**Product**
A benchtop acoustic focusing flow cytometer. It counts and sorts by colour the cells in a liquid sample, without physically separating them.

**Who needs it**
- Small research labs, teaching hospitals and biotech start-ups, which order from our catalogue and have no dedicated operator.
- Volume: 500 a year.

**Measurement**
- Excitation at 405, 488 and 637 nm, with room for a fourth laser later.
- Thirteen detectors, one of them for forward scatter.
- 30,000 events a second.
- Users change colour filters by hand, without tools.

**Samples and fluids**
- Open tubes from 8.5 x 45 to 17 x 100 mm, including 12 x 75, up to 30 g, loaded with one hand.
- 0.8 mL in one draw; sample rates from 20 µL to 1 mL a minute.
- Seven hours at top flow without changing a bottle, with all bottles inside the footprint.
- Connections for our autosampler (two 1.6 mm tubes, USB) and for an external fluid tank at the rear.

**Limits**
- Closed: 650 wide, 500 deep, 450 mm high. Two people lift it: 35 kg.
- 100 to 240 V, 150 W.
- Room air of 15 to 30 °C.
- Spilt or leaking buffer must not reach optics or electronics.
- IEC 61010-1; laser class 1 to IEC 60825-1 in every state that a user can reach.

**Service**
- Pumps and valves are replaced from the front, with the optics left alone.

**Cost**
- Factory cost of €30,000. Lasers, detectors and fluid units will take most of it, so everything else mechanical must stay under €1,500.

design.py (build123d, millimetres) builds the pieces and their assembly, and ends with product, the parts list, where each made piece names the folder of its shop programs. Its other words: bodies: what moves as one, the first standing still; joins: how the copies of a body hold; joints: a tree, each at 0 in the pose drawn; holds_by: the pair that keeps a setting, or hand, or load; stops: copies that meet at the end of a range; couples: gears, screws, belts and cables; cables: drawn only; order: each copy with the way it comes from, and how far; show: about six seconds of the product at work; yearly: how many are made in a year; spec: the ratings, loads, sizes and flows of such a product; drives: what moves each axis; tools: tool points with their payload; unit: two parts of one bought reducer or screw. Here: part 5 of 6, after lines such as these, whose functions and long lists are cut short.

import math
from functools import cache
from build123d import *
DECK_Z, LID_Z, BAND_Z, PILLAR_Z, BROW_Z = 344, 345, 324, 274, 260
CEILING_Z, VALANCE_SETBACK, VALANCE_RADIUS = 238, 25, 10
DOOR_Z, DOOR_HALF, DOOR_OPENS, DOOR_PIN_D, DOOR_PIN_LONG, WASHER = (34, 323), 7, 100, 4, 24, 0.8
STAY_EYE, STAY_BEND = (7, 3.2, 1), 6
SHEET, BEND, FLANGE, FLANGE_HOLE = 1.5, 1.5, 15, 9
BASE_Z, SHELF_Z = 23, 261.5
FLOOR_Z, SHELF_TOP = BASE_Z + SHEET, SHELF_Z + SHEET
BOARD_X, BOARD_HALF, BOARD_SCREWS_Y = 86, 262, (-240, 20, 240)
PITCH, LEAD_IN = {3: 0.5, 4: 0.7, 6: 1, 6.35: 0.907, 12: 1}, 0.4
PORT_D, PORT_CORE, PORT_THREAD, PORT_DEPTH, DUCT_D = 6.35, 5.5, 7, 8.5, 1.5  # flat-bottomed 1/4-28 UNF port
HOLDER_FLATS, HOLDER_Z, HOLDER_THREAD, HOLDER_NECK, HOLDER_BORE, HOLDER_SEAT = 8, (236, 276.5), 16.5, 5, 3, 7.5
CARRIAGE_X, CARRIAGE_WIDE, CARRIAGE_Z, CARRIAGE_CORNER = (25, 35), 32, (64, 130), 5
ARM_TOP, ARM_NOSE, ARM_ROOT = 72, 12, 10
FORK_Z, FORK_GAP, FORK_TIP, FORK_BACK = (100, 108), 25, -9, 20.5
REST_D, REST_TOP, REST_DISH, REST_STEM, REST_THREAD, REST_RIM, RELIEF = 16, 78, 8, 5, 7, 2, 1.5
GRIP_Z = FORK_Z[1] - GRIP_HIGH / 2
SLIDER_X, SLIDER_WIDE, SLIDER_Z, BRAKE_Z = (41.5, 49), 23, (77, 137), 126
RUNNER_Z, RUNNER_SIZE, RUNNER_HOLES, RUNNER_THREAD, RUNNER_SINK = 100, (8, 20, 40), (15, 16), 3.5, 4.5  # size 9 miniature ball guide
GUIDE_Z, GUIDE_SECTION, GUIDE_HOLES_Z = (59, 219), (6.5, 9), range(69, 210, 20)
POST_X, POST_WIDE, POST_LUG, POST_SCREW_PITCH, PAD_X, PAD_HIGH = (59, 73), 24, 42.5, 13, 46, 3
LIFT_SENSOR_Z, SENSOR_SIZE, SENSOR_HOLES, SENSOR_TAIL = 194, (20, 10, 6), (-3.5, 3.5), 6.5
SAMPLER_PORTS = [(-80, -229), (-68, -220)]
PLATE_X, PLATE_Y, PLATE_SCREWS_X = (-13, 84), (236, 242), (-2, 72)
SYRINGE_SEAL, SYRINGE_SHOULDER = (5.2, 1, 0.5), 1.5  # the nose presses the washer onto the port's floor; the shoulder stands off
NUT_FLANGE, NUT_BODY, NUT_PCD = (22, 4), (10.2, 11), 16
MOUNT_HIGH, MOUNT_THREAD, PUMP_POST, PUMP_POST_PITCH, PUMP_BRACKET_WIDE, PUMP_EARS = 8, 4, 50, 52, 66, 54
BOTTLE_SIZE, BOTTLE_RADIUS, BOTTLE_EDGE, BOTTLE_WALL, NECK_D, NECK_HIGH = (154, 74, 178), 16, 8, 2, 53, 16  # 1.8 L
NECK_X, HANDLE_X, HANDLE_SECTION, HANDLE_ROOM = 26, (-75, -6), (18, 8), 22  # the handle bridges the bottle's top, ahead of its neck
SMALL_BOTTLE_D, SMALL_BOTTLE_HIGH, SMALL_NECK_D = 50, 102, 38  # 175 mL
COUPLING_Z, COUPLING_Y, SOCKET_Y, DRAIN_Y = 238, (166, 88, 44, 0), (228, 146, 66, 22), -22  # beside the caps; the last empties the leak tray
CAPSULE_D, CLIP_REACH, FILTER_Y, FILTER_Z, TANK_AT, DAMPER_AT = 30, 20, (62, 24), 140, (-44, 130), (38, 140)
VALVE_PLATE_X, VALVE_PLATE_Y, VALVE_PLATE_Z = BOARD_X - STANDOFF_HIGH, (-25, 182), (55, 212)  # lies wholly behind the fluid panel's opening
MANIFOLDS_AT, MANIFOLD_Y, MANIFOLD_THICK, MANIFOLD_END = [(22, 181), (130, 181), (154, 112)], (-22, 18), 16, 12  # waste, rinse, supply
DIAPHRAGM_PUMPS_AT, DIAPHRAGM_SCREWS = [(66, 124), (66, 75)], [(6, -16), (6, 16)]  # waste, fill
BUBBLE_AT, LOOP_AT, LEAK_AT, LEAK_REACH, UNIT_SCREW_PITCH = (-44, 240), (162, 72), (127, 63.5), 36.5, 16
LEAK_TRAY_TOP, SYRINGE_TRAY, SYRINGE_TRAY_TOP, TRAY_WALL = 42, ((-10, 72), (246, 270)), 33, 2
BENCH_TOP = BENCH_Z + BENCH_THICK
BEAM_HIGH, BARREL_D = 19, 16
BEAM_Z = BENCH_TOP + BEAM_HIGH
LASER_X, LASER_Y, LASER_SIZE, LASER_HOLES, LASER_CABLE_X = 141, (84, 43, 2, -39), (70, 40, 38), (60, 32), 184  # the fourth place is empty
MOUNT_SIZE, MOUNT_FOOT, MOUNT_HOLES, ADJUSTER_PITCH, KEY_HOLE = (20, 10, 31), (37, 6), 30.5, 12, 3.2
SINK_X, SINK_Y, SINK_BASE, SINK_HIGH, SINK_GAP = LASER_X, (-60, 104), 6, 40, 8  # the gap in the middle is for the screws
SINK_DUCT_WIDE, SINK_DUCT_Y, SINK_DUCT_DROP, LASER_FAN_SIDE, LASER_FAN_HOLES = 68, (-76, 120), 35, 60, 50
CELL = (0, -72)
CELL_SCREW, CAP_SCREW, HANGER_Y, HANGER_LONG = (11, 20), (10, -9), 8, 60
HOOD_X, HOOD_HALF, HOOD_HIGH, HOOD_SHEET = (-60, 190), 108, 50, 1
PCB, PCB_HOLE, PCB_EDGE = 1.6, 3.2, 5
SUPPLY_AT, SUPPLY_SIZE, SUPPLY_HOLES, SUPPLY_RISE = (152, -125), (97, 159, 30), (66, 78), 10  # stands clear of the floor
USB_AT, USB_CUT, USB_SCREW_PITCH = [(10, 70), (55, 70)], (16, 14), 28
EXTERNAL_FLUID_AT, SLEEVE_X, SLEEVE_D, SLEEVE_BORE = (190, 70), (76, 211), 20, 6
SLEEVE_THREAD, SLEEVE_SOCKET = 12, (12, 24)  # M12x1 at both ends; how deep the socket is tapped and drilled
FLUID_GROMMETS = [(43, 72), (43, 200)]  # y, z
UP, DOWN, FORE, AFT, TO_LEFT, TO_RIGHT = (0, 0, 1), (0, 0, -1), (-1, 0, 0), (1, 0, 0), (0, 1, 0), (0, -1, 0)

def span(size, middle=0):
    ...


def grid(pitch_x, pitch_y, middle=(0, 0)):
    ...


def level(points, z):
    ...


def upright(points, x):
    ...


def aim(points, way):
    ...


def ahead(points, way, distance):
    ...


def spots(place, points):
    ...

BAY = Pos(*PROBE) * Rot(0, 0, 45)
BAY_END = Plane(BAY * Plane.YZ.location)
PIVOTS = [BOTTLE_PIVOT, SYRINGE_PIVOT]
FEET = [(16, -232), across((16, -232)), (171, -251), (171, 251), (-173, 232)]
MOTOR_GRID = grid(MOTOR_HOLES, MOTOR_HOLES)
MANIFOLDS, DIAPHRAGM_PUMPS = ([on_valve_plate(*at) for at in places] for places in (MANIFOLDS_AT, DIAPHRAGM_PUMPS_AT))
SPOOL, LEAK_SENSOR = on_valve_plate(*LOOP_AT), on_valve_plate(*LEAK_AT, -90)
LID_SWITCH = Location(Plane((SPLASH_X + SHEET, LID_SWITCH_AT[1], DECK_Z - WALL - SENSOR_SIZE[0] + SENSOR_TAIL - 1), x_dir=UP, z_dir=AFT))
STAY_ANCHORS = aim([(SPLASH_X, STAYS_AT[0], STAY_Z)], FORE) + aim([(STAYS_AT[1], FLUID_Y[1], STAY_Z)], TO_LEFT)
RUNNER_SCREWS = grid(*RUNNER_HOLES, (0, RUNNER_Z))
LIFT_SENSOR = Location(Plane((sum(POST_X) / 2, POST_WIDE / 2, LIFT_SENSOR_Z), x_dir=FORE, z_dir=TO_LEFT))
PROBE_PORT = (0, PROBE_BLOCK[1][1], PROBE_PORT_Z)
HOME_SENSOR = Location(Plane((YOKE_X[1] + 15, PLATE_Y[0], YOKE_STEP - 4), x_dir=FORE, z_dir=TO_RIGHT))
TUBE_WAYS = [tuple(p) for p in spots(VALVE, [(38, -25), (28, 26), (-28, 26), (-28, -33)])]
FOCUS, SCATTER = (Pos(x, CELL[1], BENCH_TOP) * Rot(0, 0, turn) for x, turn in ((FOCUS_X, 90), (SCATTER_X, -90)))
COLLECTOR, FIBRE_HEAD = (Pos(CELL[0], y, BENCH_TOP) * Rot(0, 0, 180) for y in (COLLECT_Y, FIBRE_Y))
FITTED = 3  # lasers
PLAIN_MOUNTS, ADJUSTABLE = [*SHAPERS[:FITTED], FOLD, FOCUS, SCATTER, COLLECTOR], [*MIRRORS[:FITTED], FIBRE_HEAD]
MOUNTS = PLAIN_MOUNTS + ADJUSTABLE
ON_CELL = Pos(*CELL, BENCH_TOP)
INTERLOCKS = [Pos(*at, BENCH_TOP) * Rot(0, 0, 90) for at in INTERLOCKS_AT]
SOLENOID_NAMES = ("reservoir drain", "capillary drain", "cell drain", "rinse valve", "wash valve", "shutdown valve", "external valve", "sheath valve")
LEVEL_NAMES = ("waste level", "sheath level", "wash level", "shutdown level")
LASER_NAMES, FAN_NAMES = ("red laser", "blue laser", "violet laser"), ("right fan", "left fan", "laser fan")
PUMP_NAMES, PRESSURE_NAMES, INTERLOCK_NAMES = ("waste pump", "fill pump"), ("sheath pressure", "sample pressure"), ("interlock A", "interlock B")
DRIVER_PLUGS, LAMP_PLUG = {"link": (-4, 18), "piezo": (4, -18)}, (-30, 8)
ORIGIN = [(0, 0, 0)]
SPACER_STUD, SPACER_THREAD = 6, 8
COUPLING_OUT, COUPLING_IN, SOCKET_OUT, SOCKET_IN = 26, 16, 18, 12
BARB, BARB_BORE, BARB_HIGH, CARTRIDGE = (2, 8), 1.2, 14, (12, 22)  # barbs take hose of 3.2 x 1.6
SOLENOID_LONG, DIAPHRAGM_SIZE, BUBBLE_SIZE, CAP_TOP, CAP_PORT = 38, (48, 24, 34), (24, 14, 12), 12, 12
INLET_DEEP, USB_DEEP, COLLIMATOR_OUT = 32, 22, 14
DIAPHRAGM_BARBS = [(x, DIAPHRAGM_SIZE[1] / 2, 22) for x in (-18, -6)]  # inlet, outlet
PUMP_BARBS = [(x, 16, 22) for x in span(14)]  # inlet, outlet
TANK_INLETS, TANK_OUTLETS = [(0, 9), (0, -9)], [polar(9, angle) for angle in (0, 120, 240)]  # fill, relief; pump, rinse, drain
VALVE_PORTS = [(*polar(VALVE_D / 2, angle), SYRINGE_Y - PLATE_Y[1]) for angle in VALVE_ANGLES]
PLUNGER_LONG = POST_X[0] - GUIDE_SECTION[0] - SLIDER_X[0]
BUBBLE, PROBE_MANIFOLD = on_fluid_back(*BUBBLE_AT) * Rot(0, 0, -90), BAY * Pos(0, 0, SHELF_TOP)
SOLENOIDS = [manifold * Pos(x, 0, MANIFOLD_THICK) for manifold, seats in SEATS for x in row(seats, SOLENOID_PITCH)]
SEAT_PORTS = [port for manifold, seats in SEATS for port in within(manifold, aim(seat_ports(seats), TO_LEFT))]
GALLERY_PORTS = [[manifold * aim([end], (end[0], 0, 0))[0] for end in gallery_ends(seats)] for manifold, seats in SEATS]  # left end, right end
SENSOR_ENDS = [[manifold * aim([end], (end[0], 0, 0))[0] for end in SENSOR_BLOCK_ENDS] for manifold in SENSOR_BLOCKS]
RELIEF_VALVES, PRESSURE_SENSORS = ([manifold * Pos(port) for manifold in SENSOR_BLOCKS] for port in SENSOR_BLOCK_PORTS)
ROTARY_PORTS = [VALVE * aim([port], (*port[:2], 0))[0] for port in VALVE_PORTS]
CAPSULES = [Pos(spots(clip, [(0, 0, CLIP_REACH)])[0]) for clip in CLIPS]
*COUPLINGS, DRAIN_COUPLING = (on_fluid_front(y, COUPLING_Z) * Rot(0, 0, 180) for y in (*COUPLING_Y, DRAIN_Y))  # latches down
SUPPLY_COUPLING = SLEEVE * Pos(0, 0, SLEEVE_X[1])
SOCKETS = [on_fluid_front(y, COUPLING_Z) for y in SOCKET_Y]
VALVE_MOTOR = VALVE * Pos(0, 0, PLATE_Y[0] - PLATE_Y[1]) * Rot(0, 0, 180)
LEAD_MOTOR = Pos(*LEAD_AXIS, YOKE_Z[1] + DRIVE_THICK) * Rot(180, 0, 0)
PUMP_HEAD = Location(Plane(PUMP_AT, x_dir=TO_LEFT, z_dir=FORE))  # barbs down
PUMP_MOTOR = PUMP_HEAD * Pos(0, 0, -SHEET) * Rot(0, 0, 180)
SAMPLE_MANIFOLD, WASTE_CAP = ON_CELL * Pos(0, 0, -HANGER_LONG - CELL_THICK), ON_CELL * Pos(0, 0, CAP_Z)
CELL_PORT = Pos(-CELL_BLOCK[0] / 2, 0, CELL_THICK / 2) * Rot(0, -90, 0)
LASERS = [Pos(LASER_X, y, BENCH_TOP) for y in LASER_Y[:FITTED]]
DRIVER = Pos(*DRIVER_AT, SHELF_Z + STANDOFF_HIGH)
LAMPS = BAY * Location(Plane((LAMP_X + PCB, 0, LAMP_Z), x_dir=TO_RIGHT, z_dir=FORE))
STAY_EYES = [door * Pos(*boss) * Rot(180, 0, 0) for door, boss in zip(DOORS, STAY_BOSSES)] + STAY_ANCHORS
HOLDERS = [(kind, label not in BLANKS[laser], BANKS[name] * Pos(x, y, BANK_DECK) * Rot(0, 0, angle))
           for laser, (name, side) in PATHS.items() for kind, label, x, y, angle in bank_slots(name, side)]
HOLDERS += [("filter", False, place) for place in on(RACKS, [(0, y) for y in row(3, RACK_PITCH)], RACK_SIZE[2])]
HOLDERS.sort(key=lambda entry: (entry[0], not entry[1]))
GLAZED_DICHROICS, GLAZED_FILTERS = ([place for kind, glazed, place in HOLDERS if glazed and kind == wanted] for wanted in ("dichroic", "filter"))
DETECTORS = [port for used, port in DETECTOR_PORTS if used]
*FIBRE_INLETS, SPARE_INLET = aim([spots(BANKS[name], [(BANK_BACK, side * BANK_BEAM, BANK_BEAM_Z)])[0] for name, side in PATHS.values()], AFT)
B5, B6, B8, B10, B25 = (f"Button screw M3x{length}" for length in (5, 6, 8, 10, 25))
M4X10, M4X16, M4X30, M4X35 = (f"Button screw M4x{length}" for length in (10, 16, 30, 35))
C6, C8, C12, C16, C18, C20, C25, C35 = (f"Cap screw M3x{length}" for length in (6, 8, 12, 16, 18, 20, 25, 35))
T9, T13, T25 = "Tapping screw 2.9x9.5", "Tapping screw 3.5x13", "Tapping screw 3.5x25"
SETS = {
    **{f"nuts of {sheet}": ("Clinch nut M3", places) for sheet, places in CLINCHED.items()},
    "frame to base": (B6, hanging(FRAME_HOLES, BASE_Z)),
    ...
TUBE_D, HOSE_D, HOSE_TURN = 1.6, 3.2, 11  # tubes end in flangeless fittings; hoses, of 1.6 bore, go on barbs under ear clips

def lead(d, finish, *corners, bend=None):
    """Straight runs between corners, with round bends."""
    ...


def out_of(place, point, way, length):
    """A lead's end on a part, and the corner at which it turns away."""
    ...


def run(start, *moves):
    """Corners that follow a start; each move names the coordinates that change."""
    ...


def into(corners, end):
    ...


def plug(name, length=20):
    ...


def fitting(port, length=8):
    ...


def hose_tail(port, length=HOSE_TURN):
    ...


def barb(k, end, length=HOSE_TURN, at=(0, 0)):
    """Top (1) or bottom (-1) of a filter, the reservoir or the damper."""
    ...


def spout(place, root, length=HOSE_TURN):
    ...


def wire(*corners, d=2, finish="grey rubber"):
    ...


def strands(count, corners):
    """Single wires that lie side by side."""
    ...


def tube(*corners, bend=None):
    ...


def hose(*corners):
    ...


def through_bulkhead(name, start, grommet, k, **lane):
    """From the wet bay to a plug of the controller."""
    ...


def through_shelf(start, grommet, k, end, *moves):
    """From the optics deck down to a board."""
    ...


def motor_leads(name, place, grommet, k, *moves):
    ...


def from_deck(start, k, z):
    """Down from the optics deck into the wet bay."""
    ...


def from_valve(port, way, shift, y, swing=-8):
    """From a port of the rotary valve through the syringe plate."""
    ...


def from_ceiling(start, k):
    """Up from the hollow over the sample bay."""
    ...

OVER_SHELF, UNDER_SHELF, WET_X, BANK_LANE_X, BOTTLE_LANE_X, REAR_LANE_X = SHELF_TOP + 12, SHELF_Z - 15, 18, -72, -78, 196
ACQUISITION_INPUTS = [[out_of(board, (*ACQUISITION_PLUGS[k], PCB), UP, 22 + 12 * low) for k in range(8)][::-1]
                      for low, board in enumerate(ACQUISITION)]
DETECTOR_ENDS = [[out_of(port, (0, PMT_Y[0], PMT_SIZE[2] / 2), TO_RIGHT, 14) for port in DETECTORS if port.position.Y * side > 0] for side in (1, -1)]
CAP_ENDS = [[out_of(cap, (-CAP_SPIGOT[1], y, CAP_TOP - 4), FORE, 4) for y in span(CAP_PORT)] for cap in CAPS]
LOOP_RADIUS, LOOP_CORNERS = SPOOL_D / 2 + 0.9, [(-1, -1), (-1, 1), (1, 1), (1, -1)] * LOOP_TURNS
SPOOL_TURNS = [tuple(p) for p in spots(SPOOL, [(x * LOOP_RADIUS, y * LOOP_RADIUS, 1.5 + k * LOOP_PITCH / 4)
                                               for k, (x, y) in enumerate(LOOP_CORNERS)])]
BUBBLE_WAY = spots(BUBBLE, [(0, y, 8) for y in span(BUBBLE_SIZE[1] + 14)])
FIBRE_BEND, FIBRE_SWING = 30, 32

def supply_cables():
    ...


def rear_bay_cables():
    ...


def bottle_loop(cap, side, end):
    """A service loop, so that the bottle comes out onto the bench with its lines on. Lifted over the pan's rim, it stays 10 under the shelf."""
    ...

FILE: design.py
def wet_bay_cables():
    home = run(out_of(HOME_SENSOR, (0, -SENSOR_SIZE[1] / 2, 3), TO_RIGHT, 20), {"x": VALVE_PLATE_X, "y": 222})
    bubble = run(out_of(BUBBLE, (BUBBLE_SIZE[0] / 2, 0, 6), AFT, 10), {"x": WET_X})
    leak = run(out_of(LEAK_SENSOR, (-SENSOR_TAIL, 0, 3), FORE, 8), {"x": WET_X + 2})
    cables = motor_leads("syringe", LEAD_MOTOR, 0, 0) + motor_leads("valve", VALVE_MOTOR, 0, 2)
    cables += motor_leads("pump", PUMP_MOTOR, 2, 0, {"y": -40, "z": 160}, {"x": WET_X + 12, "z": 222}, {"x": WET_X, "y": 60})
    cables += [wire(*through_bulkhead("home", home, 0, 5)), wire(*through_bulkhead("bubble", bubble, 2, 2)), wire(*through_bulkhead("leak", leak, 2, 6))]
    cables += strands(3, through_bulkhead("reservoir", run(out_of(CAPSULES[2], (CAPSULE_D / 2, 0, 25), AFT, 5), {"z": 216}, {"y": 60}), 2, 3))
    for k, (name, pump) in enumerate(zip(PUMP_NAMES, DIAPHRAGM_PUMPS)):
        cables += strands(2, through_bulkhead(name, run(out_of(pump, (DIAPHRAGM_SIZE[0] / 2, 0, DIAPHRAGM_SIZE[2] / 2), AFT, 4),
                                                            {"x": WET_X + 24}, {"x": WET_X + 2, "y": DIAPHRAGM_PUMPS_AT[k][0]}), 2, 4 + k))
    for k, (name, sensor, moves) in enumerate(zip(PRESSURE_NAMES, PRESSURE_SENSORS, ([{"z": 160}], []))):
        cables.append(wire(*through_bulkhead(name, run(out_of(sensor, (0, 0, CARTRIDGE[1]), UP, 15), *moves), 2, 7 + k)))
    for k, (name, valve) in enumerate(zip(SOLENOID_NAMES, SOLENOIDS)):
        cables += strands(2, through_bulkhead(name, out_of(valve, (0, 0, SOLENOID_LONG), UP, 8), 1, k))
    for k, (name, socket, cap) in enumerate(zip(LEVEL_NAMES, SOCKETS, CAP_ENDS)):
        behind = run(out_of(socket, (0, 0, -SOCKET_IN), DOWN, 8), {"z": SHELF_Z - 6})
        cables.append(wire(*through_bulkhead(name, behind, 1, 8 + k, x=WET_X - 6)))
        cables.append(wire(*bottle_loop(cap[1], 1, out_of(socket, (0, 0, SOCKET_OUT), UP, 8))))
    return cables


def detector_cables():
    cables = []
    for k, (end, inlet) in enumerate(zip(DETECTOR_ENDS[0], ACQUISITION_INPUTS[0])):
        cables.append(wire(*through_shelf(run(end, {"x": 50, "y": 170}), 0, k, inlet,
                                          {"x": REAR_LANE_X, "y": 130}, {"y": -145}, {"x": inlet[1][0], "z": inlet[1][2]})))
    for k, (end, inlet) in enumerate(zip(DETECTOR_ENDS[1], ACQUISITION_INPUTS[1])):
        cables.append(wire(*through_shelf(run(end, {"x": 30, "y": -190}), 1, k, inlet, {"z": 190})))
    diode, inlet = tuple(spots(SCATTER, [(0, -8, BEAM_HIGH - 7)])[0]), ACQUISITION_INPUTS[1][-1]
    scatter = run([diode], {"x": HOOD_X[0] + 4, "z": BENCH_TOP + 5}, {"x": BANK_LANE_X}, {"y": -120, "z": OVER_SHELF}, {"x": 120})
    return [*cables, wire(*through_shelf(scatter, 1, 6, inlet, {"z": 190}))]


def deck_cables():
    driver = run(out_of(DRIVER, (*DRIVER_PLUGS["link"], PCB), UP, 16), {"y": 60}, {"y": 128, "z": OVER_SHELF}, {"x": 100})
    lamps = run(out_of(LAMPS, (*LAMP_PLUG, 0), DOWN, 12), {"x": -150, "y": -120, "z": OVER_SHELF}, {"y": 131}, {"x": 100})
    sensor = run(out_of(BAY * LIFT_SENSOR, (SENSOR_SIZE[0] - SENSOR_TAIL, 0, SENSOR_SIZE[2] / 2), AFT, 8), {"z": UNDER_SHELF + 4})
    lifter = run(from_ceiling(sensor, 3), {"x": -145, "y": -150}, {"y": 134}, {"x": 100})
    lid = run(out_of(LID_SWITCH, (-SENSOR_TAIL, 0, 3), FORE, 10), {"x": -170, "y": 119, "z": OVER_SHELF + 4}, {"x": 100})
    cables = strands(3, through_shelf(lamps, 0, 9, plug("lamps", 30))) + strands(3, through_shelf(lid, 0, 7, plug("lid", 30)))
    cables += [wire(*through_shelf(driver, 0, 8, plug("capillary", 30)), d=3.5), wire(*through_shelf(lifter, 0, 10, plug("lifter", 30)))]
    for k, (name, switch) in enumerate(zip(INTERLOCK_NAMES, INTERLOCKS)):
        way = run(out_of(switch, (-SENSOR_TAIL, 0, 3), FORE, 17.5), {"x": BANK_LANE_X - 3 * k}, {"y": 122 + 3 * k, "z": OVER_SHELF}, {"x": 100})
        cables += strands(2, through_shelf(way, 0, 11 + k, plug(name, 30)))
    for name, laser in zip(LASER_NAMES, LASERS):
        way = run(out_of(laser, (LASER_SIZE[0] / 2 + 3, 0, 23), AFT, 5), {"z": UNDER_SHELF}, {"y": SINK_DUCT_Y[1] + 12}, {"x": SINK_X})
        cables += strands(3, into(way, plug(name, 35)))
    x, y = DRIVER_PLUGS["piezo"]
    for side, colour in ((-1, "red rubber"), (1, "black rubber")):
        way = run(out_of(DRIVER, (x + side, y, PCB), UP, 12),
                  {"x": BANK_LANE_X - 10, "y": CELL[1] + 4 * side, "z": SHELF_TOP + 5}, {"x": -28}, {"z": 244})
        cables.append(wire(*into(way, out_of(ON_CELL, (3, side / 2, -HANGER_LONG / 2 - 8), (0, side, 0), 3)), d=0.8, finish=colour))
    return cables


def fibres():
    """From the collection lens's image to the violet, red and blue banks."""
    low, cables = OVER_SHELF + 4, []
    violet, red, blue = (inlet.position.Y - math.copysign(FIBRE_SWING, inlet.position.Y) for inlet in FIBRE_INLETS)
    ways = [[{"y": violet, "z": low}], [{"y": red, "z": low}],
            [{"y": 170, "z": low}, {"x": BANK_LANE_X + 3}, {"y": -126}, {"x": -10}, {"x": 35, "y": blue}]]
    for x, inlet, moves in zip((0, -3, 3), FIBRE_INLETS, ways):
        way = run(out_of(FIBRE_HEAD, (x, -5.5, BEAM_HIGH), TO_RIGHT, 25), {"y": 90, "z": BENCH_TOP + 4}, *moves, {"x": 125})
        cables.append(lead(2, "yellow rubber", *into(way, out_of(inlet, (0, 0, COLLIMATOR_OUT), UP, 31)), bend=FIBRE_BEND))
    return cables


def coupling_tail(coupling, length=HOSE_TURN):
    return out_of(coupling, (0, 0, -COUPLING_IN), DOWN, length)


def to_seat(start, name):
    """A hose that comes level, from the front, to a valve's own port."""
    end = hose_tail(SEAT_PORTS[SOLENOID_NAMES.index(name)])
    return hose(*into(run(start, {"y": end[1][1], "z": end[1][2]}), end))


def supply_hoses():
    """Focusing fluid from its bottle or the rear port, through the fill pump and both vented filters into the vented reservoir: full in 70 s.
    Wash and shutdown fluid go to the rinse valves alone. Both hoses of the fluid panel have a service loop behind it."""
    (y, low), (_, high), fill, panel = *FLUID_GROMMETS, DIAPHRAGM_PUMPS[1], CAPSULES[0].position.X
    hoses = [hose(*bottle_loop(cap[0], -1, out_of(coupling, (0, 0, COUPLING_OUT), UP, 1)[:1])) for cap, coupling in zip(CAP_ENDS, COUPLINGS)]
    hoses += [to_seat(coupling_tail(COUPLINGS[k], HOSE_TURN + 4 * (k - 1)), name)
              for k, name in enumerate(("sheath valve", "wash valve", "shutdown valve"), 1)]
    external = run(coupling_tail(SUPPLY_COUPLING), {"x": SLEEVE_X[0] - HOSE_TURN}, {"y": 183, "z": 95}, {"x": 70, "z": hose_tail(SEAT_PORTS[6])[1][2]})
    return hoses + [
        hose(*into(external, hose_tail(SEAT_PORTS[6]))),
        hose(*into(run(hose_tail(GALLERY_PORTS[2][1], 9), {"x": 56, "y": 104}), spout(fill, DIAPHRAGM_BARBS[0]))),
        hose(*into(run(spout(fill, DIAPHRAGM_BARBS[1]), {"x": -8}, {"y": 165}, {"x": -14, "z": low}, {"y": y}, {"x": panel}), barb(0, -1))),
        hose(*into(run(barb(0, 1), {"x": BOTTLE_LANE_X, "y": y}, {"z": barb(1, -1)[1][2]}), barb(1, -1))),
        hose(*into(run(barb(1, 1), {"y": y, "z": high}, {"x": -14}, {"y": 160}, {"x": CAPSULES[2].position.X, "z": high + 22}),
                   barb(2, 1, 34, TANK_INLETS[0]))),
    ]

def sheath_lines():
    """Reservoir, metering pump, damper, pressure sensor, flow cell: 4 mL in all. The relief valve returns to the reservoir."""
    inlet, outlet = (spout(PUMP_HEAD, root) for root in PUMP_BARBS)
    relief = out_of(RELIEF_VALVES[0], (0, 0, CARTRIDGE[1] + BARB[1]), UP, 14)
    to_cell = run(fitting(SENSOR_ENDS[0][1], 24), {"z": 236}, {"x": 0, "y": -92}, {"x": -32, "y": CELL[1]})
    return [
        hose(*into(barb(2, -1, 19, TANK_OUTLETS[0]), inlet)),
        hose(*into(run(outlet, {"x": CAPSULES[3].position.X, "y": DAMPER_AT[0]}), barb(3, -1))),
        hose(*into(run(barb(3, 1), {"x": 12, "y": 56}, {"z": 146}, {"x": 45, "y": 50}), hose_tail(SENSOR_ENDS[0][0]))),
        hose(*into(run(relief, {"y": TANK_AT[0] + TANK_INLETS[1][1]}, {"z": 202}), barb(2, 1, 14, TANK_INLETS[1]))),
        tube(*into(to_cell, fitting(ON_CELL * CELL_PORT, 6))),
    ]


def waste_lines():
    """Flow cell, capillary, reservoir and the sample's relief valve drain through the waste pump to its bottle.
    The leak tray is drawn empty with a syringe, at a coupling in the bottle bay."""
    pump = DIAPHRAGM_PUMPS[0]
    from_cell = run(fitting(WASTE_CAP * CELL_PORT, 6), {"y": CELL[1] + 9, "z": BEAM_Z + 4}, {"z": 232}, {"x": 0, "y": -45})
    from_capillary = run(fitting(SAMPLE_MANIFOLD * CELL_PORT, 7), {"y": -62, "z": 226}, {"x": 0, "y": -48})
    relief = run(out_of(RELIEF_VALVES[1], (0, 0, CARTRIDGE[1] + BARB[1]), UP, 16), {"z": 194}, {"y": hose_tail(GALLERY_PORTS[0][1])[1][1]}, {"x": 40, "z": 177})
    return [
        tube(*into(from_cell, fitting(SEAT_PORTS[2], 12))),
        tube(*into(run(from_capillary, {"x": 50, "y": MANIFOLDS_AT[0][0]}), fitting(SEAT_PORTS[1], 12))),
        to_seat(run(barb(2, -1, at=TANK_OUTLETS[2]), {"x": 26, "y": -60}, {"z": 212}, {"y": -20}), "reservoir drain"),
        hose(*into(relief, hose_tail(GALLERY_PORTS[0][1]))),
        hose(*into(hose_tail(GALLERY_PORTS[0][0]), spout(pump, DIAPHRAGM_BARBS[0]))),
        hose(*into(run(spout(pump, DIAPHRAGM_BARBS[1]), {"x": -9}, {"y": COUPLING_Y[0]}, {"x": -3, "z": COUPLING_Z - 24}, {"z": COUPLING_Z}),
                   coupling_tail(COUPLINGS[0]))),
        hose(*run(coupling_tail(DRAIN_COUPLING), {"x": 38, "y": -30}, {"z": FLOOR_Z + TRAY_WALL + 1})),
    ]


def sample_lines():
    """The valve joins the syringe to the rinse valves or to the loop, and the loop's far end to probe, autosampler or capillary.
    The lines that the sample is drawn through have a bore of 0.5; the probe's holds 110 uL. With probe and loop it takes 0.08 bar
    for each mL/min, so 1 mL is loaded in 15 s at 0.3 bar of vacuum. The line that pushes to the capillary has a bore of 0.3 and holds 27 uL."""
    to_sensor = run(fitting(PROBE_MANIFOLD * aim([PROBE_PORT], TO_LEFT)[0], 10), {"x": -85, "y": -105, "z": OVER_SHELF - 2},
                    {"x": BANK_LANE_X + 4, "y": -92, "z": SHELF_TOP + 3}, {"x": BUBBLE_WAY[0].X, "y": -62}, {"z": BUBBLE_AT[1]})
    from_probe = run([*to_sensor, tuple(BUBBLE_WAY[1])], {"x": -10, "z": TUBE_WAYS[1][2]}, {"x": TUBE_WAYS[1][0], "y": 0})
    loop = run(fitting(SENSOR_ENDS[1][0], 6), {"x": 64, "y": 117}, {"y": 134, "z": 52}, {"x": SPOOL_TURNS[0][0], "y": 142, "z": SPOOL_TURNS[0][2]})
    loop += SPOOL_TURNS[:-3]
    to_cell = run(from_valve(4, 2, 1, CELL[1] + 20), {"x": 45, "y": CELL[1], "z": 230})
    sampler, back = (out_of(Pos(*port), (0, 0, CEILING_Z + 9), UP, 6) for port in SAMPLER_PORTS)
    from_sampler = run(from_deck(from_ceiling(sampler, 6), 3, TUBE_WAYS[2][2]), {"y": -90}, {"x": TUBE_WAYS[2][0] - 1})
    to_sampler = run(from_deck(from_ceiling(back, 8), 6, UNDER_SHELF), {"y": -90}, {"x": 67}, {"y": fitting(GALLERY_PORTS[1][1], 6)[1][1]})
    to_syringe = run(hose_tail(GALLERY_PORTS[1][0], 16), {"x": TUBE_WAYS[3][0], "y": PLATE_Y[0] - 8, "z": TUBE_WAYS[3][2]})
    return [
        tube(*into(from_probe, from_valve(2, 1, 0, 190))),
        tube(*into(run(from_valve(0, 0, 1, 174), {"z": 140}, {"x": 4, "y": 112, "z": 118}), fitting(SENSOR_ENDS[1][1], 6))),
        tube(*into(run(loop, {"z": 110}, {"x": 0, "y": 182, "z": 150}), from_valve(1, 0, -1, 205, 6)), bend=LOOP_RADIUS),
        tube(*into(to_cell, fitting(SAMPLE_MANIFOLD * Rot(0, 0, 180) * CELL_PORT))),
        to_seat(run(barb(2, -1, 26, TANK_OUTLETS[1]), {"x": 8, "y": -15}, {"y": 151}), "rinse valve"),
        hose(*into(to_syringe, hose_tail(ROTARY_PORTS[5]))),
        tube(*into(from_sampler, from_valve(3, 2, -1, 190))),
        tube(*into(to_sampler, fitting(GALLERY_PORTS[1][1], 6))),
    ]


def door_stays():
    """Steel cords that come taut as each door reaches its end, before it meets the next panel."""
    stays = []
    for body, pivot, way, *eyes in zip(("bottle door", "syringe door"), PIVOTS, (TO_LEFT, FORE), STAY_EYES[:2], STAY_EYES[2:]):
        ends = [eye.position + Plane(eye).z_dir * STAY_EYE[2] / 2 + Vector(way) * STAY_EYE[0] / 2 for eye in eyes]
        taut = ((ends[0] - Vector(pivot)).rotate(Axis.Z, -DOOR_OPENS) + Vector(pivot) - ends[1]).length
        gap, stagger = ends[0] - ends[1], (ends[0] - ends[1]).dot(Vector(way))
        reach = (taut - (gap - Vector(way) * stagger).length + (4 - math.pi) * STAY_BEND) / 2
        corners = [end + Vector(way) * (reach + side * stagger / 2) for end, side in zip(ends, (-1, 1))]
        stays.append(lead(1, "stainless steel", ends[0], *corners, ends[1], bend=STAY_BEND))
        stays[-1]["through"][0][0] = body
    return stays


CABLES = supply_cables() + rear_bay_cables() + wet_bay_cables() + detector_cables() + deck_cables()
CABLES += fibres() + supply_hoses() + sheath_lines() + waste_lines() + sample_lines() + door_stays()


# ================================================================ product
def numbered(piece, count, first=1):
    return [f"{piece}-{k}" for k in range(first, first + count)]


def the(*sets):
    """The copies' names in those sets."""
    names = []
    for wanted in sets:
        piece, places = SETS[wanted]
        earlier = list(SETS)[:list(SETS).index(wanted)]
        names += numbered(piece, len(places), 1 + sum(len(SETS[key][1]) for key in earlier if SETS[key][0] == piece))
    return names


def made(name, material, finish, **more):
    return {name: {"folder": name.lower().replace(" ", "_"), "material": material, "finish": finish, **more}}


def bought(what, finish, grams, material="ABS", threads=(), **more):
    return {"bought": what, "finish": finish, "material": material, "grams": grams, "threads": list(threads), **more}


def thread(male, d, points, way, length, pitch=None):
    return [{"male": male, "d": d, "pitch": pitch or PITCH[d], "from": list(point), "to": list(end)}
            for point, end in zip(points, ahead(points, way, length))]


def put(names, way=UP, travel=60):
    return {"put": [names] if isinstance(names, str) else list(names), "from": list(way), "travel": travel}


def fit(*sets, travel=40):
    """Steps that bring each copy of those sets in along its own axis."""
    steps = {}
    for key in sets:
        for name, place in zip(the(key), SETS[key][1]):
            steps.setdefault(tuple(round(v, 4) for v in Plane(place).z_dir), []).append(name)
    return [put(names, way, travel) for way, names in steps.items()]


def along(names, places, travel=40):
    steps = {}
    for name, place in zip(names, places):
        steps.setdefault(tuple(round(v, 4) for v in Plane(place).z_dir), []).append(name)
    return [put(group, way, travel) for way, group in steps.items()]


def group(name, first, *steps):
    return {"group": name, "steps": [{"put": [first] if isinstance(first, str) else first}, *steps]}


def clinched(sheet):
    return fit(f"nuts of {sheet}", travel=8)


def joined(names, other, how):
    return [[name, other, how] for name in names]


def paired(names, others, how):
    return [[name, other, how] for name, other in zip(names, others)]


WHITE, SILVER, BLACK, STEEL = "#e4e2d9 plastic", "#a3a6ab paint", "black plastic", "zinc steel"
ANODISED, BARE, STAINLESS = "black anodised", "aluminium", "stainless steel"
ALUMINIUM, GALVANISED, COVER = "aluminium 6061-T6", "galvanised steel DX51D", "PC-ABS V0"
OUT_OF_BAY = tuple(round(v, 4) for v in -BAY_END.z_dir)
INTO_BAY = tuple(-v for v in OUT_OF_BAY)
MOTOR_THREADS = thread(False, 3, level(MOTOR_GRID, 0), DOWN, 6)
UNIT_THREADS = thread(False, 3, [(x, 0, 0) for x in span(UNIT_SCREW_PITCH)], UP, 6)
STEPPER = "stepper motor NEMA 17, 24 V 1.2 A, 0.4 N m, with optical encoder 500 lines and index"
LINEAR_STEPPER = "stepper motor NEMA 17, 24 V 1.2 A, 0.4 N m, with optical encoder and index, lead screw Tr8x2 and nut"
SELECTOR, METERING = "rotary sample valve, 6 ports and syringe, ceramic", "rotary metering pump head, 20 uL a turn"
GLASS_SYRINGE, BALL_GUIDE = "glass syringe 1 mL, 60 mm stroke, 1/4-28", "miniature ball guide size 9, 160 long, tapped from below"
# The lid's weight asks 3.7 N m. The two inserts hold 5 N m, and the magnets' 6 N m overcome the rest, so that the lid stays on its rests.
TORQUE_HINGE, FAN = "one-way torque hinge insert 12 x 30, 2.5 N m, knurled", "fan 80 x 25 with brushless motor, 24 V 2 W"
SMALL_FAN, DIAPHRAGM = "fan 60 x 25 with brushless motor, 24 V 2 W", "diaphragm pump 24 V 4 W, 100 mL/min, 1 bar at most"
NOSE_THREAD, SET_SCREW_THREAD = thread(True, PORT_D, [(0, 0, 1.5)], DOWN, 7.5), thread(False, 3, [(0, 0, MOUNT_SIZE[2])], DOWN, 4)
LASER = "diode laser module {} nm {} mW, 24 V 12 W, with driver and cooler"
DICHROIC_COUNT = sum(kind == "dichroic" for kind, _, _ in HOLDERS)
HOLDER_NAMES = numbered("Dichroic holder", DICHROIC_COUNT) + numbered("Filter holder", len(HOLDERS) - DICHROIC_COUNT)
GLAZED = [(name, place) for name, (_, glazed, place) in zip(HOLDER_NAMES, HOLDERS) if glazed]
GLASSES = numbered("Dichroic glass", len(GLAZED_DICHROICS)) + numbered("Filter glass", len(GLAZED_FILTERS))
BARRELS = [*numbered("Beam shaper", FITTED), f"Mirror cell-{FITTED + 1}", "Focus lens-1", "Scatter detector-1", "Collection lens-1",
           *numbered("Mirror cell", FITTED), "Fibre head-1"]
MOUNT_NAMES = [*numbered("Optic mount", len(PLAIN_MOUNTS)), *numbered("Mirror mount", FITTED), "Fibre positioner-1"]
BOTTLE_NAMES = numbered("Large bottle", 2) + numbered("Small bottle", 2)
OBJECTIVE = BARRELS.index("Collection lens-1")


def seat_of(place):
    """What a holder's cap lies on."""
    left = place.position.Y > 0
    return f"Spare rack-{1 + left}" if place.position.Z > DECK_Z else "Left filter plate-1" if left else "Right filter plate-1"


def block_of(place):
    return "Left detector block-1" if place.position.Y > 0 else "Right detector block-1"


def spacer(length):
    return bought(f"hexagon spacer M3 x {length}, male and female", "nickel", round(length * 0.2), "brass C360",
                  thread(True, 3, ORIGIN, DOWN, SPACER_STUD) + thread(False, 3, [(0, 0, length)], DOWN, SPACER_THREAD))


PIECES = {}
for name in ("Lid", "Surround", "Deck cover", "Bay liner", "Right rail", "Left rail", "Bay ceiling", "Column", "Drip tray"):
    PIECES |= made(name, COVER, WHITE)
for name in ("Side panel", "Left front panel", "Left rear panel", "Bottle door", "Syringe door", "Bezel"):
    PIECES |= made(name, COVER, SILVER)
for name in ("Base", "Shelf", "Side wall", "Fluid bulkhead", "Fluid panel", "Valve plate", "Board bulkhead", "Rear panel",
             "Pump bracket", "Tray bracket", "Sink duct"):
    PIECES |= made(name, GALVANISED, STEEL)
for name in ("Optical plate", "Optic mount", "Left detector block", "Right detector block", "Syringe plate", "Lifter post", "Lifter slider"):
    PIECES |= made(name, ALUMINIUM, ANODISED)
for name in ("Laser hood", "Beam stop", "Left filter plate", "Right filter plate"):
    PIECES |= made(name, "aluminium 5052-H32", ANODISED)
for name in ("Hinge arm", "Hinge bracket", "Lifter plate", "Bearing bracket", "Motor bracket", "Plunger yoke"):
    PIECES |= made(name, ALUMINIUM, BARE)
for name in ("Guard", "Valve manifold", "Supply manifold", "Sensor manifold", "Sheath manifold", "Sample manifold", "Probe manifold", "Waste cap"):
    PIECES |= made(name, "acrylic", "clear")
for name in ("Controller board", "Acquisition board", "Capillary driver", "Lamp board"):
    PIECES |= made(name, "FR4", "green plastic")
for name in ("Filter holder", "Dichroic holder"):
    PIECES |= made(name, "ABS", "#f2f2f0 paint")  # on the cap of a carbon-black moulding
for name in ("Left light seal", "Right light seal"):
    PIECES |= made(name, "rubber EPDM", "black rubber")
for name in ("Probe", "Capillary"):
    PIECES |= made(name, "stainless steel 316", STAINLESS)
PIECES |= made("Status window", "PC", "#141418 plastic") | made("Level pane", "acrylic", "#1c2440 plastic") | made("Lid liner", "ABS", "#b4b4b2 plastic")
for name in ("Bottle pan", "Leak tray", "Syringe tray"):
    PIECES |= made(name, "PP", "#d8d8d4 plastic")
PIECES |= made("Spare rack", "ABS", BLACK) | made("Loop spool", "acetal (POM)", BLACK) | made("Heat sink", ALUMINIUM, ANODISED)
PIECES |= made("Lifter carriage", COVER, "#f4f4f4 plastic", threads=thread(False, 4, [(0, 0, ARM_TOP)], DOWN, ARM_TOP - CARRIAGE_Z[0])
               + thread(False, 3, [(FORK_BACK, 0, GRIP_Z)], AFT, CARRIAGE_X[1] - FORK_BACK))
PIECES |= made("Supply sleeve", "acetal (POM)", "white plastic", threads=thread(False, SLEEVE_THREAD, [(0, 0, SLEEVE_X[1])], DOWN, SLEEVE_SOCKET[0])
               + thread(True, SLEEVE_THREAD, [(0, 0, SLEEVE_X[0])], UP, BOARD_X + SHEET - RELIEF - SLEEVE_X[0]))
PIECES |= made("Tube rest", "stainless steel 303", STAINLESS, threads=thread(True, 4, [(0, 0, ARM_TOP - RELIEF)], DOWN, REST_THREAD - RELIEF))
PIECES |= made("Probe holder", "stainless steel 303", STAINLESS, threads=thread(True, PORT_D, [(0, 0, HOLDER_Z[1])], DOWN, HOLDER_THREAD - RELIEF))
PIECES |= made("Fork lining", "stainless spring steel 301", "blackened steel", flexible=True) | made("Hinge block", ALUMINIUM, "#e4e2d9 paint")
# The screws of pumps, drives, lifter, hinges and optics have a locking patch
PIECES |= {name: {"bought": "ISO7380 " + name.split()[-1]} for name in (B5, B6, B8, B10, B25, M4X10, M4X16, M4X30, M4X35)}
PIECES |= {name: {"bought": "ISO4762 " + name.split()[-1]} for name in (C6, C8, C12, C16, C18, C20, C25, C35)}
PIECES |= {name: {"bought": "TAPPING " + name.split()[-1]} for name in (T9, T13, T25)}
PIECES |= {name: {"bought": size} for name, size in {
    "Set screw": "ISO4026 M3x4", "Clinch nut M3": "CLINCH M3", "Clinch nut M4": "CLINCH M4", "Lock nut": "ISO10511 M4",
    "Board standoff": "STANDOFF M3x8", "Earth stud": "STUD M4x12", "Earth nut": "ISO4032 M4",
    "Nut M12": "ISO4035 M12x1", "Nut M8": "ISO4035 M8x1", "Nut M6": "ISO4035 M6",
    "Door pin": "ISO2338 4x24", "Dowel": "ISO2338 4x10", "Door washer": "NYLON M4", "Stop pad": "FOOT 6x3",
    "Magnet": "MAGNET 8x3", "Cuvette seal": "ORING 3x1.5", "Bearing inner ring": "BEARING 625", "Bearing outer ring": "BEARING 625"}.items()}
PIECES |= {
    "Spacer sleeve": bought("spacer sleeve 6 x 3.2 x 16", BARE, 1, ALUMINIUM),
    "Stay eye": bought("crimped eye 3.2 of a 1 mm wire rope stay", STAINLESS, 0.3, "stainless steel 304"),
    "Ferrule": bought("flat-bottomed ferrule for 1.2 mm tube", "white plastic", 0.1, "PTFE"),
    "Door pull": bought("recessed finger pull 30 x 66 x 16 with lip", "#a3a6ab plastic", 10),
    "Spacer 10": spacer(10), "Spacer 35": spacer(35), "Spacer 50": spacer(50), "Spacer 60": spacer(60), "Spacer 75": spacer(75),
    "Foot": bought("rubber foot 30 x 23 with M4 stud", "black rubber", 22, "rubber", thread(True, 4, [(0, 0, BASE_Z)], UP, 4)),
    "Rubber mount": bought("rubber mount 10 x 8, M3 male and female", "black rubber", 3, "rubber",
                           thread(True, 3, ORIGIN, DOWN, MOUNT_THREAD) + thread(False, 3, [(0, 0, MOUNT_HIGH)], DOWN, MOUNT_THREAD)),
    "Grommet": bought("rubber grommet 18 x 22", "black rubber", 1, "rubber"),
    "Laser grommet": bought("rubber grommet 8 x 12", "black rubber", 0.5, "rubber"),
    "Tube grommet": bought("rubber grommet 5 x 9 for a 6 mm wall", "black rubber", 0.5, "rubber"),
    "Lock washer": bought("toothed lock washer DIN 6798 A4.3", STEEL, 0.2, "spring steel"),
    "Earth lug": bought("crimp ring terminal M4 for 1.5 mm2", "tin", 0.7, "copper"),
    "Blanking plug": bought("rubber blanking plug 10 mm", "black rubber", 1, "rubber"),
    "Torque housing": bought(TORQUE_HINGE, STEEL, 15, "steel C45"), "Torque shaft": bought(TORQUE_HINGE, STEEL, 15, "steel C45"),
    "Guide rail": bought(BALL_GUIDE, STAINLESS, 61, "stainless steel 420", thread(False, 3, [(POST_X[0], 0, z) for z in GUIDE_HOLES_Z], FORE, 5)),
    "Guide runner": bought(BALL_GUIDE, STAINLESS, 26, "stainless steel 420",
                           thread(False, 3, upright(RUNNER_SCREWS, SLIDER_X[1]), AFT, RUNNER_THREAD)),
    "Spring plunger": bought("spring plunger screw M6 with acetal nose and locking patch, 30 N", STAINLESS,
                             2, "stainless steel 303", thread(True, 6, ORIGIN, DOWN, PLUNGER_LONG - 1.5)),
    "Home sensor": bought("reflective optical sensor 5 V, end-looking", BLACK, 3),
    "Lift sensor": bought("reflective optical sensor 5 V, side-looking", BLACK, 3),
    "Interlock switch": bought("reed interlock switch 24 V 0.5 A", BLACK, 3),
    "Lid switch": bought("Hall switch 5 V with open collector", BLACK, 3),
    "Leak sensor": bought("optical leak sensor 5 V, end-looking, 43 long", BLACK, 5),
    "Pressure sensor": bought("pressure sensor 5 V, -1 to 4 bar, 1/4-28", STAINLESS, 12, "stainless steel 316", NOSE_THREAD),
    "Relief valve": bought("relief valve 2 bar with EPDM seal, 1/4-28 to barb", "#d8d2b8 plastic", 4, "PPSU", NOSE_THREAD),
    "Barb fitting": bought("barb fitting 1/4-28 for hose of 1.6 mm bore", "white plastic", 1, "PP", NOSE_THREAD),
    "Vent filter": bought("oleophobic 0.2 um vent filter 13 mm with Luer cone, holds liquid to 2 bar", "#eeeeea plastic", 1, "PP"),
    "Sampler port": bought("bulkhead union M6 with amber PEI plug", "#b8963c plastic", 2, "PPSU", thread(True, 6, ORIGIN, UP, 9)),
    "Sampler return port": bought("bulkhead union M6 with natural PEEK plug", "#d8d2b8 plastic", 2, "PPSU", thread(True, 6, ORIGIN, UP, 9)),
    "Guide bush": bought("sintered bronze bush 6 x 10 x 12", "bronze", 4, "sintered bronze"),
    "Guide rod": bought("ground shaft 6 h6 x 120", STAINLESS, 26, "stainless steel 420"),
    "Syringe motor": bought(LINEAR_STEPPER, "#2a2a2c paint", 300, "mild steel S235", MOTOR_THREADS),
    "Lead screw": bought(LINEAR_STEPPER, STAINLESS, 40, "stainless steel 303"),
    "Lead nut": bought(LINEAR_STEPPER, "brass", 14, "brass C360", thread(False, 3, [(0, y, 0) for y in span(NUT_PCD)], DOWN, NUT_FLANGE[1])),
    "Stepper": bought(STEPPER, "#2a2a2c paint", 300, "mild steel S235", MOTOR_THREADS),
    "Stepper shaft": bought(STEPPER, STAINLESS, 7.5, "stainless steel 303"),
    "Valve body": bought(SELECTOR, "#e8e8e4 plastic", 55, "PTFE",
                         [t for x, y, z in VALVE_PORTS for t in thread(False, PORT_D, [(x, y, z)], Vector(-x, -y).normalized(), PORT_THREAD)]),
    "Valve rotor": bought(SELECTOR, "white plastic", 10, "PTFE"),
    "Syringe barrel": bought(GLASS_SYRINGE, "clear", 14, "glass", thread(True, PORT_D, [(0, 0, SYRINGE_SHOULDER)], DOWN, 6 + SYRINGE_SHOULDER)),
    "Syringe seal": bought("PTFE sealing washer for a 1/4-28 syringe port", "white plastic", 0.02, "PTFE"),
    "Syringe plunger": bought(GLASS_SYRINGE, STAINLESS, 9, "stainless steel 316"),
    "Lock screw": bought("knurled thumb screw DIN 464 M3x14", STAINLESS, 4, "stainless steel 303", thread(True, 3, ORIGIN, DOWN, 14)),
    "Pump head": bought(METERING, "#d8d2b8 plastic", 70, "PPS-GF40"), "Pump rotor": bought(METERING, "white plastic", 10, "PTFE"),
    "Solenoid valve": bought("solenoid valve 2/2, 24 V 2 W, manifold mount with EPDM seal", BLACK, 45),
    "Waste pump": bought(DIAPHRAGM, BLACK, 90, "PP"), "Fill pump": bought(DIAPHRAGM, BLACK, 90, "PP"),
    "Bubble sensor": bought("optical bubble sensor 5 V for 1.6 mm tube", BLACK, 6, threads=UNIT_THREADS),
    "Clip": bought("spring clip 30 mm with M3 insert", "white plastic", 4, "PA6", thread(False, 3, ORIGIN, UP, 4.8)),
    "Sheath filter": bought("capsule filter 0.2 um with upstream Luer vent", "#eeeeea plastic", 25, "PP"),
    "Reservoir": bought("vented reservoir 50 mL with level sensor 5 V", "#eeeeea plastic", 30, "PP"),
    "Pulse damper": bought("pulse damper 2 mL with EPDM membrane", "#eeeeea plastic", 12, "PP"),
    "Coupling": bought("panel snap coupling M12x1 with insert", "white plastic", 9, "acetal (POM)", thread(True, 12, ORIGIN, DOWN, 9, 1)),
    "Supply coupling": bought("self-closing panel snap coupling M12x1", "white plastic", 7, "acetal (POM)", thread(True, 12, ORIGIN, DOWN, 9, 1)),
    "Drain coupling": bought("self-closing panel snap coupling M12x1", "white plastic", 7, "acetal (POM)", thread(True, 12, ORIGIN, DOWN, 9, 1)),
    "Level socket": bought("sensor socket M8 with keyed plug", "nickel", 8, "brass C360", thread(True, 8, ORIGIN, DOWN, SOCKET_IN, 1)),
    "Tube fitting": bought("flangeless fitting 1/4-28 for 1.6 mm tube", "#d8d2b8 plastic", 1, "PPSU", NOSE_THREAD),
    "Large bottle": bought("rectangular wide-neck bottle 1.8 L with handle, 53 mm neck", "#eeeeea plastic", 195, "HDPE",
                           thread(True, NECK_D, [(NECK_X, 0, BOTTLE_SIZE[2] + NECK_HIGH)], DOWN, 13, 3)),
    "Small bottle": bought("wide-neck bottle 175 mL, 38 mm neck", "#eeeeea plastic", 20, "HDPE",
                           thread(True, SMALL_NECK_D, [(0, 0, SMALL_BOTTLE_HIGH + NECK_HIGH)], DOWN, 13, 3)),
    "Large cap": bought("vented cap 53 mm with dip tube and low-level sensor 5 V", "blue plastic", 35, "PP", thread(False, NECK_D, ORIGIN, DOWN, 13, 3)),
    "Waste bottle cap": bought("vented cap 53 mm with short spout and high-level sensor 5 V", "red plastic",
                               25, "PP", thread(False, NECK_D, ORIGIN, DOWN, 13, 3)),
    "Small cap": bought("vented cap 38 mm with dip tube and level sensor 5 V", "green plastic",
                        22, "PP", thread(False, SMALL_NECK_D, ORIGIN, DOWN, 13, 3)),
    "Red laser": bought(LASER.format(637, 140), "#9c2820 paint", 230, ALUMINIUM),
    "Blue laser": bought(LASER.format(488, 100), "#2860b0 paint", 230, ALUMINIUM),
    "Violet laser": bought(LASER.format(405, 100), "#6038a0 paint", 230, ALUMINIUM),
    "Beam shaper": bought("flat-top beam shaper with steering wedges in 16 mm barrel", BARE, 14, ALUMINIUM),
    "Mirror cell": bought("dichroic mirror in 16 mm cell", "chrome", 2, ALUMINIUM),
    "Focus lens": bought("achromat f 25 in 16 mm barrel", BARE, 8, ALUMINIUM),
    "Mirror mount": bought("kinematic mirror mount 16 mm, two lockable top adjusters", ANODISED, 18, ALUMINIUM, SET_SCREW_THREAD),
    "Fibre positioner": bought("two-axis positioner 16 mm, two lockable top adjusters", ANODISED, 18, ALUMINIUM, SET_SCREW_THREAD),
    "Scatter detector": bought("photodiode without amplifier, with condenser and 488/10 filter", BARE, 9, ALUMINIUM),
    "Attenuator": bought("absorptive neutral-density glass 12 x 2, OD 2", "#303034 plastic", 0.6, "glass"),
    "Collection lens": bought("gel-coupled objective, aperture 1.2", "brass", 35, "brass C360"),
    "Fibre head": bought("fibre array in 16 mm barrel", BARE, 10, ALUMINIUM),
    "Cuvette": bought("quartz flow cuvette, channel 0.2 x 0.2, with a flat for the objective", "clear", 3, "glass"),
    "Piezo element": bought("piezoceramic slab 30 x 4 x 1, 2.2 MHz, 1.3 nF", "#b0a078 paint", 1, "glass"),
    "Filter glass": bought("coated filter glass 12.5 x 1", "clear", 0.3, "glass"),
    "Dichroic glass": bought("dichroic plate 20 x 12.5 x 1 for 45 degrees", "clear", 0.6, "glass"),
    "Photomultiplier": bought("photomultiplier module with high-voltage supply, 5 V 0.2 W", "#26262a paint", 90, ALUMINIUM),
    "Collimator": bought("fibre collimator 10 mm", STAINLESS, 8, "stainless steel 303"),
    "Power supply": bought("enclosed power supply 100-240 V to 24 V 150 W", BARE, 480,
                           ALUMINIUM, thread(False, 3, level(grid(*SUPPLY_HOLES), 0), UP, 7)),
    "Mains inlet": bought("IEC C14 inlet with two-pole switch, 2.5 A fuses and filter", BLACK, 60, "PA6 V0"),
    "USB socket": bought("panel USB socket with lead", BLACK, 12, threads=thread(False, 3, [(x, 0, 0) for x in span(USB_SCREW_PITCH)], UP, 6)),
    "Fan frame": bought(FAN, BLACK, 55, "PBT-GF30"), "Fan rotor": bought(FAN, BLACK, 25, "PBT-GF30"),
    "Laser fan frame": bought(SMALL_FAN, BLACK, 40, "PBT-GF30"), "Laser fan rotor": bought(SMALL_FAN, BLACK, 18, "PBT-GF30"),
}

ORDER = [
    # Base and wet bay
    {"put": ["Base-1"]},
    *clinched("Base-1"), *fit("foot nuts"), put(numbered("Earth stud", 3), DOWN),
    *[put(numbered(name, 3)) for name in ("Lock washer", "Earth lug", "Earth nut")],
    group("wet wall", "Fluid bulkhead-1", *clinched("Fluid bulkhead-1"), put("Clip-3", AFT),
          {"put": ["Reservoir-1"], "path": [[0, 0, 68], [60, 0, 0]]}, put("Vent filter-1"), put("Bubble sensor-1", AFT), *fit("bulkhead units"),
          put([*numbered("Coupling", 4), "Drain coupling-1", *numbered("Level socket", 4)], FORE), *fit("coupling nuts", "socket nuts")),
    put("@wet wall", UP, 260), {"put": ["Leak tray-1"], "path": [[40, 0, 0], [0, 0, 260]]},
    # Syringe drive
    group("yoke", "Plunger yoke-1", put("Guide bush-1", DOWN), put("Guide bush-2")),
    group("foot bearing", "Bearing bracket-1", put(["Bearing outer ring-1", "Bearing inner ring-1"]), put(the("syringe pad"))),
    group("lead drive", "Motor bracket-1", put(["Syringe motor-1", "Lead screw-1", "Lead nut-1"], UP, 110),
          *fit("lead motor"), put("Guide rod-1", DOWN),
          put("@yoke", DOWN, 100), *fit("lead nut"), put("@foot bearing", DOWN)),
    group("syringe", "Valve body-1", put("Valve rotor-1", TO_RIGHT), put("Syringe seal-1", DOWN),
          put(["Syringe barrel-1", "Syringe plunger-1"], DOWN), *fit("valve fittings", "valve barb")),
    group("syringe pump", "Syringe plate-1", *fit("tube grommets"), put("Home sensor-1", TO_RIGHT),
          *fit("home sensor"), put("@lead drive", TO_RIGHT), *fit("drive brackets"),
          put(["Stepper-1", "Stepper shaft-1"], TO_RIGHT), *fit("valve motor"),
          put("@syringe", TO_LEFT), *fit("valve"), put("Lock screw-1", TO_LEFT)),
    put("@syringe pump", UP, 260), *fit("syringe plate to base"), put("Syringe tray-1", TO_LEFT),
    # Valve plate, built and leak-tested aside
    group("pump", "Pump bracket-1", *clinched("Pump bracket-1"), put(["Stepper-2", "Stepper shaft-2"], AFT), *fit("pump motor"),
          put(["Pump head-1", "Pump rotor-1"], FORE), *fit("pump head"),
          put("Clip-4", FORE), *fit("damper clip"), put("Pulse damper-1", UP, 40)),
    group("valve plate", "Valve plate-1", *clinched("Valve plate-1"),
          put([*numbered("Valve manifold", 2), "Supply manifold-1", *numbered("Sensor manifold", 2)], FORE), *fit("manifolds", "sensor manifolds"),
          put([*numbered("Solenoid valve", len(SOLENOIDS)), *numbered("Relief valve", 2), *numbered("Pressure sensor", 2)], FORE),
          *fit("solenoids"), *fit("manifold fittings", "manifold barbs", travel=10),
          put(["Loop spool-1", "Waste pump-1", "Fill pump-1"], FORE), *fit("spool", "diaphragm pumps"),
          *fit("pump posts"), *fit("pump rubbers"), put("@pump", FORE, 100), *fit("pump bracket")),
    # Electronics and frame
    group("board wall", "Board bulkhead-1", *clinched("Board bulkhead-1"), *fit("board grommets"), put(the("rear standoffs"), FORE),
          put(the("plate standoffs"), AFT), put(["Controller board-1", *numbered("Acquisition board", 2)], AFT), *fit("rear boards"),
          put("Supply sleeve-1", AFT), *fit("sleeve nut"), put("Supply coupling-1", AFT)),
    *[group(wall, wall, *clinched(wall)) for wall in numbered("Side wall", 3)],
    put("@board wall", UP, 260), put([f"@{wall}" for wall in numbered("Side wall", 3)], UP, 260), *fit("frame to base"),
    group("supply", "Power supply-1", *fit("supply spacers")), {"put": ["@supply"], "path": [[3, 0, 0], [0, 0, 16], [150, 0, 0]]}, *fit("supply"),
    group("lifter", "Lifter post-1", put(the("lifter pads")[0], OUT_OF_BAY), put(the("lifter pads")[1], OUT_OF_BAY),
          put(["Guide rail-1", "Guide runner-1"], OUT_OF_BAY), *fit("guide rail"),
          put("Lifter slider-1", OUT_OF_BAY), *fit("slider"), put("Spring plunger-1", OUT_OF_BAY),
          *along(["Lift sensor-1"], [BAY * LIFT_SENSOR]), *fit("lift sensor"), put("Column-1", DOWN, 260), *fit("column")),
    group("duct", "Sink duct-1", *fit("duct nuts"), put(["Laser fan frame-1", "Laser fan rotor-1"], DOWN), *fit("laser fan")),
    group("shelf", "Shelf-1", *clinched("Shelf-1"), *fit("lifter nuts", "shelf grommets", "laser grommets"), put(the("driver standoffs"), DOWN),
          *along(["Stay eye-3", "Stay eye-4", "Lid switch-1"], [*STAY_ANCHORS, LID_SWITCH]), *fit("stays on shelf", "lid switch"),
          put(["Lifter plate-1", "Probe manifold-1", *numbered("Hinge bracket", 2)]),
          *fit("lifter plate", "probe manifold", "probe fitting", "hinge brackets", "duct spacers"), put("@duct", DOWN), *fit("sink duct")),
    put("@shelf"), *fit("frame to shelf", "syringe plate to shelf"),
    # Lower covers and sample bay
    put("Side panel-1", TO_RIGHT, 80), put("Left front panel-1", (-0.7071, 0.7071, 0), 80), put("Left rear panel-1", TO_LEFT, 80),
    put("Bay liner-1", OUT_OF_BAY, 300),
    group("left rail", "Left rail-1", *fit("lower pins"), put(numbered("Door washer", 2))),
    put("@left rail", DOWN), put("Right rail-1", DOWN), *fit("panels", "front rail"), put(numbered("Foot", len(FEET)), DOWN),
    group("ceiling", "Bay ceiling-1", put(["Sampler port-1", "Sampler return port-1"], DOWN), *fit("port nuts")),
    {"put": ["@ceiling"], "path": [[0, 0, -15], [-220, -220, 0]]}, *fit("ceiling"), put("Tray bracket-1", DOWN), *fit("liner"),
    {"put": ["@lifter"], "path": [[0, 0, -24], [-170, -170, 0]]}, *fit("post"), put("Guard-1", DOWN),
    group("probe", "Probe holder-1", put("Probe-1", DOWN), put("Ferrule-1")),
    {"put": ["@probe"], "path": [[0, 0, -68], [-120, -120, 0]]},
    group("carriage", "Lifter carriage-1", put("Tube rest-1", UP, 9), put("Fork lining-1"), *fit("fork lining", travel=10)),

    put("@carriage", OUT_OF_BAY, 120), *fit("carriage", travel=25),
    # Optics
    *fit("bench rubbers", "bank spacers", "deck spacers"),
    put("Capillary driver-1"), *fit("driver board"),
    group("inlet block", "Sample manifold-1", put(the("cell fittings")[2], FORE), *fit("sample fitting")),
    group("flow cell", "Sheath manifold-1", put("Capillary-1", DOWN), put("Piezo element-1", AFT), put(the("hangers"), DOWN),
          put("@inlet block", DOWN), *fit("sample manifold"), put("Cuvette seal-1"), put("Cuvette-1"), put("Cuvette seal-2"),
          put(the("cap sleeves")), put("Waste cap-1"), *fit("waste cap"), put(the("cell fittings")[:2], FORE)),
    *[group(f"optic {k}", mount, put(barrel, Plane(place).y_dir), put(screw), *[put("Attenuator-1", AFT), put("Beam stop-1", AFT)] * (place is SCATTER))
      for k, (mount, place, barrel, screw) in enumerate(zip(MOUNT_NAMES, MOUNTS, BARRELS, the("barrels"))) if k != OBJECTIVE],
    group("optics", "Optical plate-1", *fit("dowels"), put("Heat sink-1", DOWN), *fit("heat sink"),
          {"put": ["@flow cell"], "path": [[0, 0, 6], [-9, 0, 0], [0, 0, 110]]}, *fit("flow cell"),
          put(MOUNT_NAMES[OBJECTIVE]), put(BARRELS[OBJECTIVE], TO_LEFT, 45), put(the("barrels")[OBJECTIVE]),
          put([f"@optic {k}" for k in range(len(MOUNTS)) if k != OBJECTIVE]), *fit("mounts"),
          put(["Red laser-1", "Blue laser-1", "Violet laser-1", *numbered("Interlock switch", 2)]),
          *fit("lasers", "interlocks", "hood spacers", travel=50)),
    put("@optics", UP, 100), *fit("optical plate"),
    group("hood", "Laser hood-1", *fit("hood magnets")), put("@hood"), *fit("hood"),
    *[step for side, word in ((1, "Left"), (-1, "Right")) for step in (
        group(f"{word} bank", f"{word} detector block-1", *(step for names, places in (
            (numbered("Photomultiplier", len(DETECTORS)), DETECTORS), (the("detectors"), SETS["detectors"][1]),
            (the("plugs"), SETS["plugs"][1]), (numbered("Collimator", FITTED), FIBRE_INLETS))
            for step in along(*zip(*[(name, place) for name, place in zip(names, places) if place.position.Y * side > 0])))),
        put(f"@{word} bank", UP, 70), put(f"{word} light seal-1"), put(f"{word} filter plate-1"))],
    *fit("banks"),
    # The valve plate goes in through the bottle bay; fluid panel, closed once all lines are on; bottles and doors
    put("@valve plate", FORE, 320), *fit("valve plate"), {"put": ["Leak sensor-1"], "path": [[-60, 0, 0], [0, 0, 30], [-260, 0, 0]]}, *fit("leak sensor"),
    group("fluid panel", "Fluid panel-1", *fit("fluid grommets"), put(["Clip-1", "Clip-2"], FORE), *fit("filter clips"),
          put(["Sheath filter-1", "Sheath filter-2"], UP, 120), put(numbered("Vent filter", 2, 2))),
    put("@fluid panel", FORE, 260), *fit("fluid panel"),
    {"put": ["Bottle pan-1"], "path": [[0, 0, 10], [-220, 0, 0]]},
    *[step for k, (bottle, cap) in enumerate(zip(BOTTLE_NAMES, ("Waste bottle cap-1", "Large cap-1", *numbered("Small cap", 2))), 1) for step in (
        group(f"bottle {k}", bottle, put(cap, UP, 200)), {"put": [f"@bottle {k}"], "path": [[0, 0, 15], [-220, 0, 0]]})],
    group("bottle door", "Bottle door-1", put(["Level pane-1", the("door magnets")[0], "Stay eye-1"], AFT), put("Door pull-1", FORE),
          put(the("stays on doors")[0], AFT)),
    group("syringe door", "Syringe door-1", put([the("door magnets")[1], "Stay eye-2"], TO_RIGHT), put("Door pull-2", TO_LEFT),
          put(the("stays on doors")[1], TO_RIGHT)),
    {"put": ["@bottle door"], "path": [[0, 0, 15], [-60, 0, 0]]}, {"put": ["@syringe door"], "path": [[0, 0, 15], [0, 60, 0]]},
    # Surround, filters, lid and rear panel
    group("display", "Bezel-1", put("Status window-1", OUT_OF_BAY), put("Lamp board-1", INTO_BAY), *fit("lamp board")),
    group("top", "Surround-1", put("@display", INTO_BAY, 30), put(numbered("Spare rack", 2)), *fit("racks", "deck magnets"), put(the("upper pins"), DOWN)),
    put("@top", UP, 120), *fit("deck"), put("Deck cover-1"), *fit("deck cover"),
    *[group(name, name, put(glass, Plane(place).y_dir, 10)) for glass, (name, place) in zip(GLASSES, GLAZED)],
    put([f"@{name}" if name in dict(GLAZED) else name for name in HOLDER_NAMES]),
    *[group(f"hinge {k}", f"Hinge arm-{k}", put([f"Torque housing-{k}", f"Torque shaft-{k}"], way), put(f"Hinge block-{k}", way))
      for k, way in ((1, TO_LEFT), (2, TO_RIGHT))],
    group("lid", "Lid-1", *fit("lid magnets"), put("Lid liner-1", DOWN), *fit("lid liner"), put(["@hinge 1", "@hinge 2"], DOWN), *fit("hinge arms")),
    put("@lid", UP, 110), *fit("hinges"),
    group("back", "Rear panel-1", *clinched("Rear panel-1"), put("Earth stud-4", AFT),
          *[put(f"{name}-4", FORE) for name in ("Lock washer", "Earth lug", "Earth nut")],
          put(["Fan frame-1", "Fan rotor-1"], FORE), put(["Fan frame-2", "Fan rotor-2"], FORE), put(numbered("USB socket", 2), FORE),
          put("Mains inlet-1", AFT), *fit("fans", "fan nuts", "usb", "inlet")),
    put("@back", AFT), *fit("rear panel"),
    {"put": ["Drip tray-1"], "path": [[0, 0, 3], [-200, -200, 0]]},
]

product = {
    "name": "Acoustic focusing flow cytometer",
    "yearly": 500,
    "pieces": PIECES,
    "bodies": {
        "chassis": ["Base-1"],
        "lifter": ["Lifter carriage-1", "Fork lining-1", "Tube rest-1", "Lifter slider-1",
                   "Guide runner-1", "Spring plunger-1", *the("slider", "carriage", "fork lining")],
        "plunger": ["Plunger yoke-1", *numbered("Guide bush", 2), "Lead nut-1", "Syringe plunger-1", "Lock screw-1", *the("lead nut")],
        "lead screw": ["Lead screw-1", "Bearing inner ring-1"],
        "valve rotor": ["Stepper shaft-1", "Valve rotor-1"],
        "pump rotor": ["Stepper shaft-2", "Pump rotor-1"],
        "lid": ["Lid-1", "Lid liner-1", *numbered("Hinge arm", 2), *numbered("Torque shaft", 2), *the("lid liner", "hinge arms", "lid magnets")],
        "bottle door": ["Bottle door-1", "Level pane-1", "Door pull-1", the("door magnets")[0], "Stay eye-1", the("stays on doors")[0]],
        "syringe door": ["Syringe door-1", "Door pull-2", the("door magnets")[1], "Stay eye-2", the("stays on doors")[1]],
        "right fan": ["Fan rotor-1"],
        "left fan": ["Fan rotor-2"],
        "laser fan": ["Laser fan rotor-1"],
    },
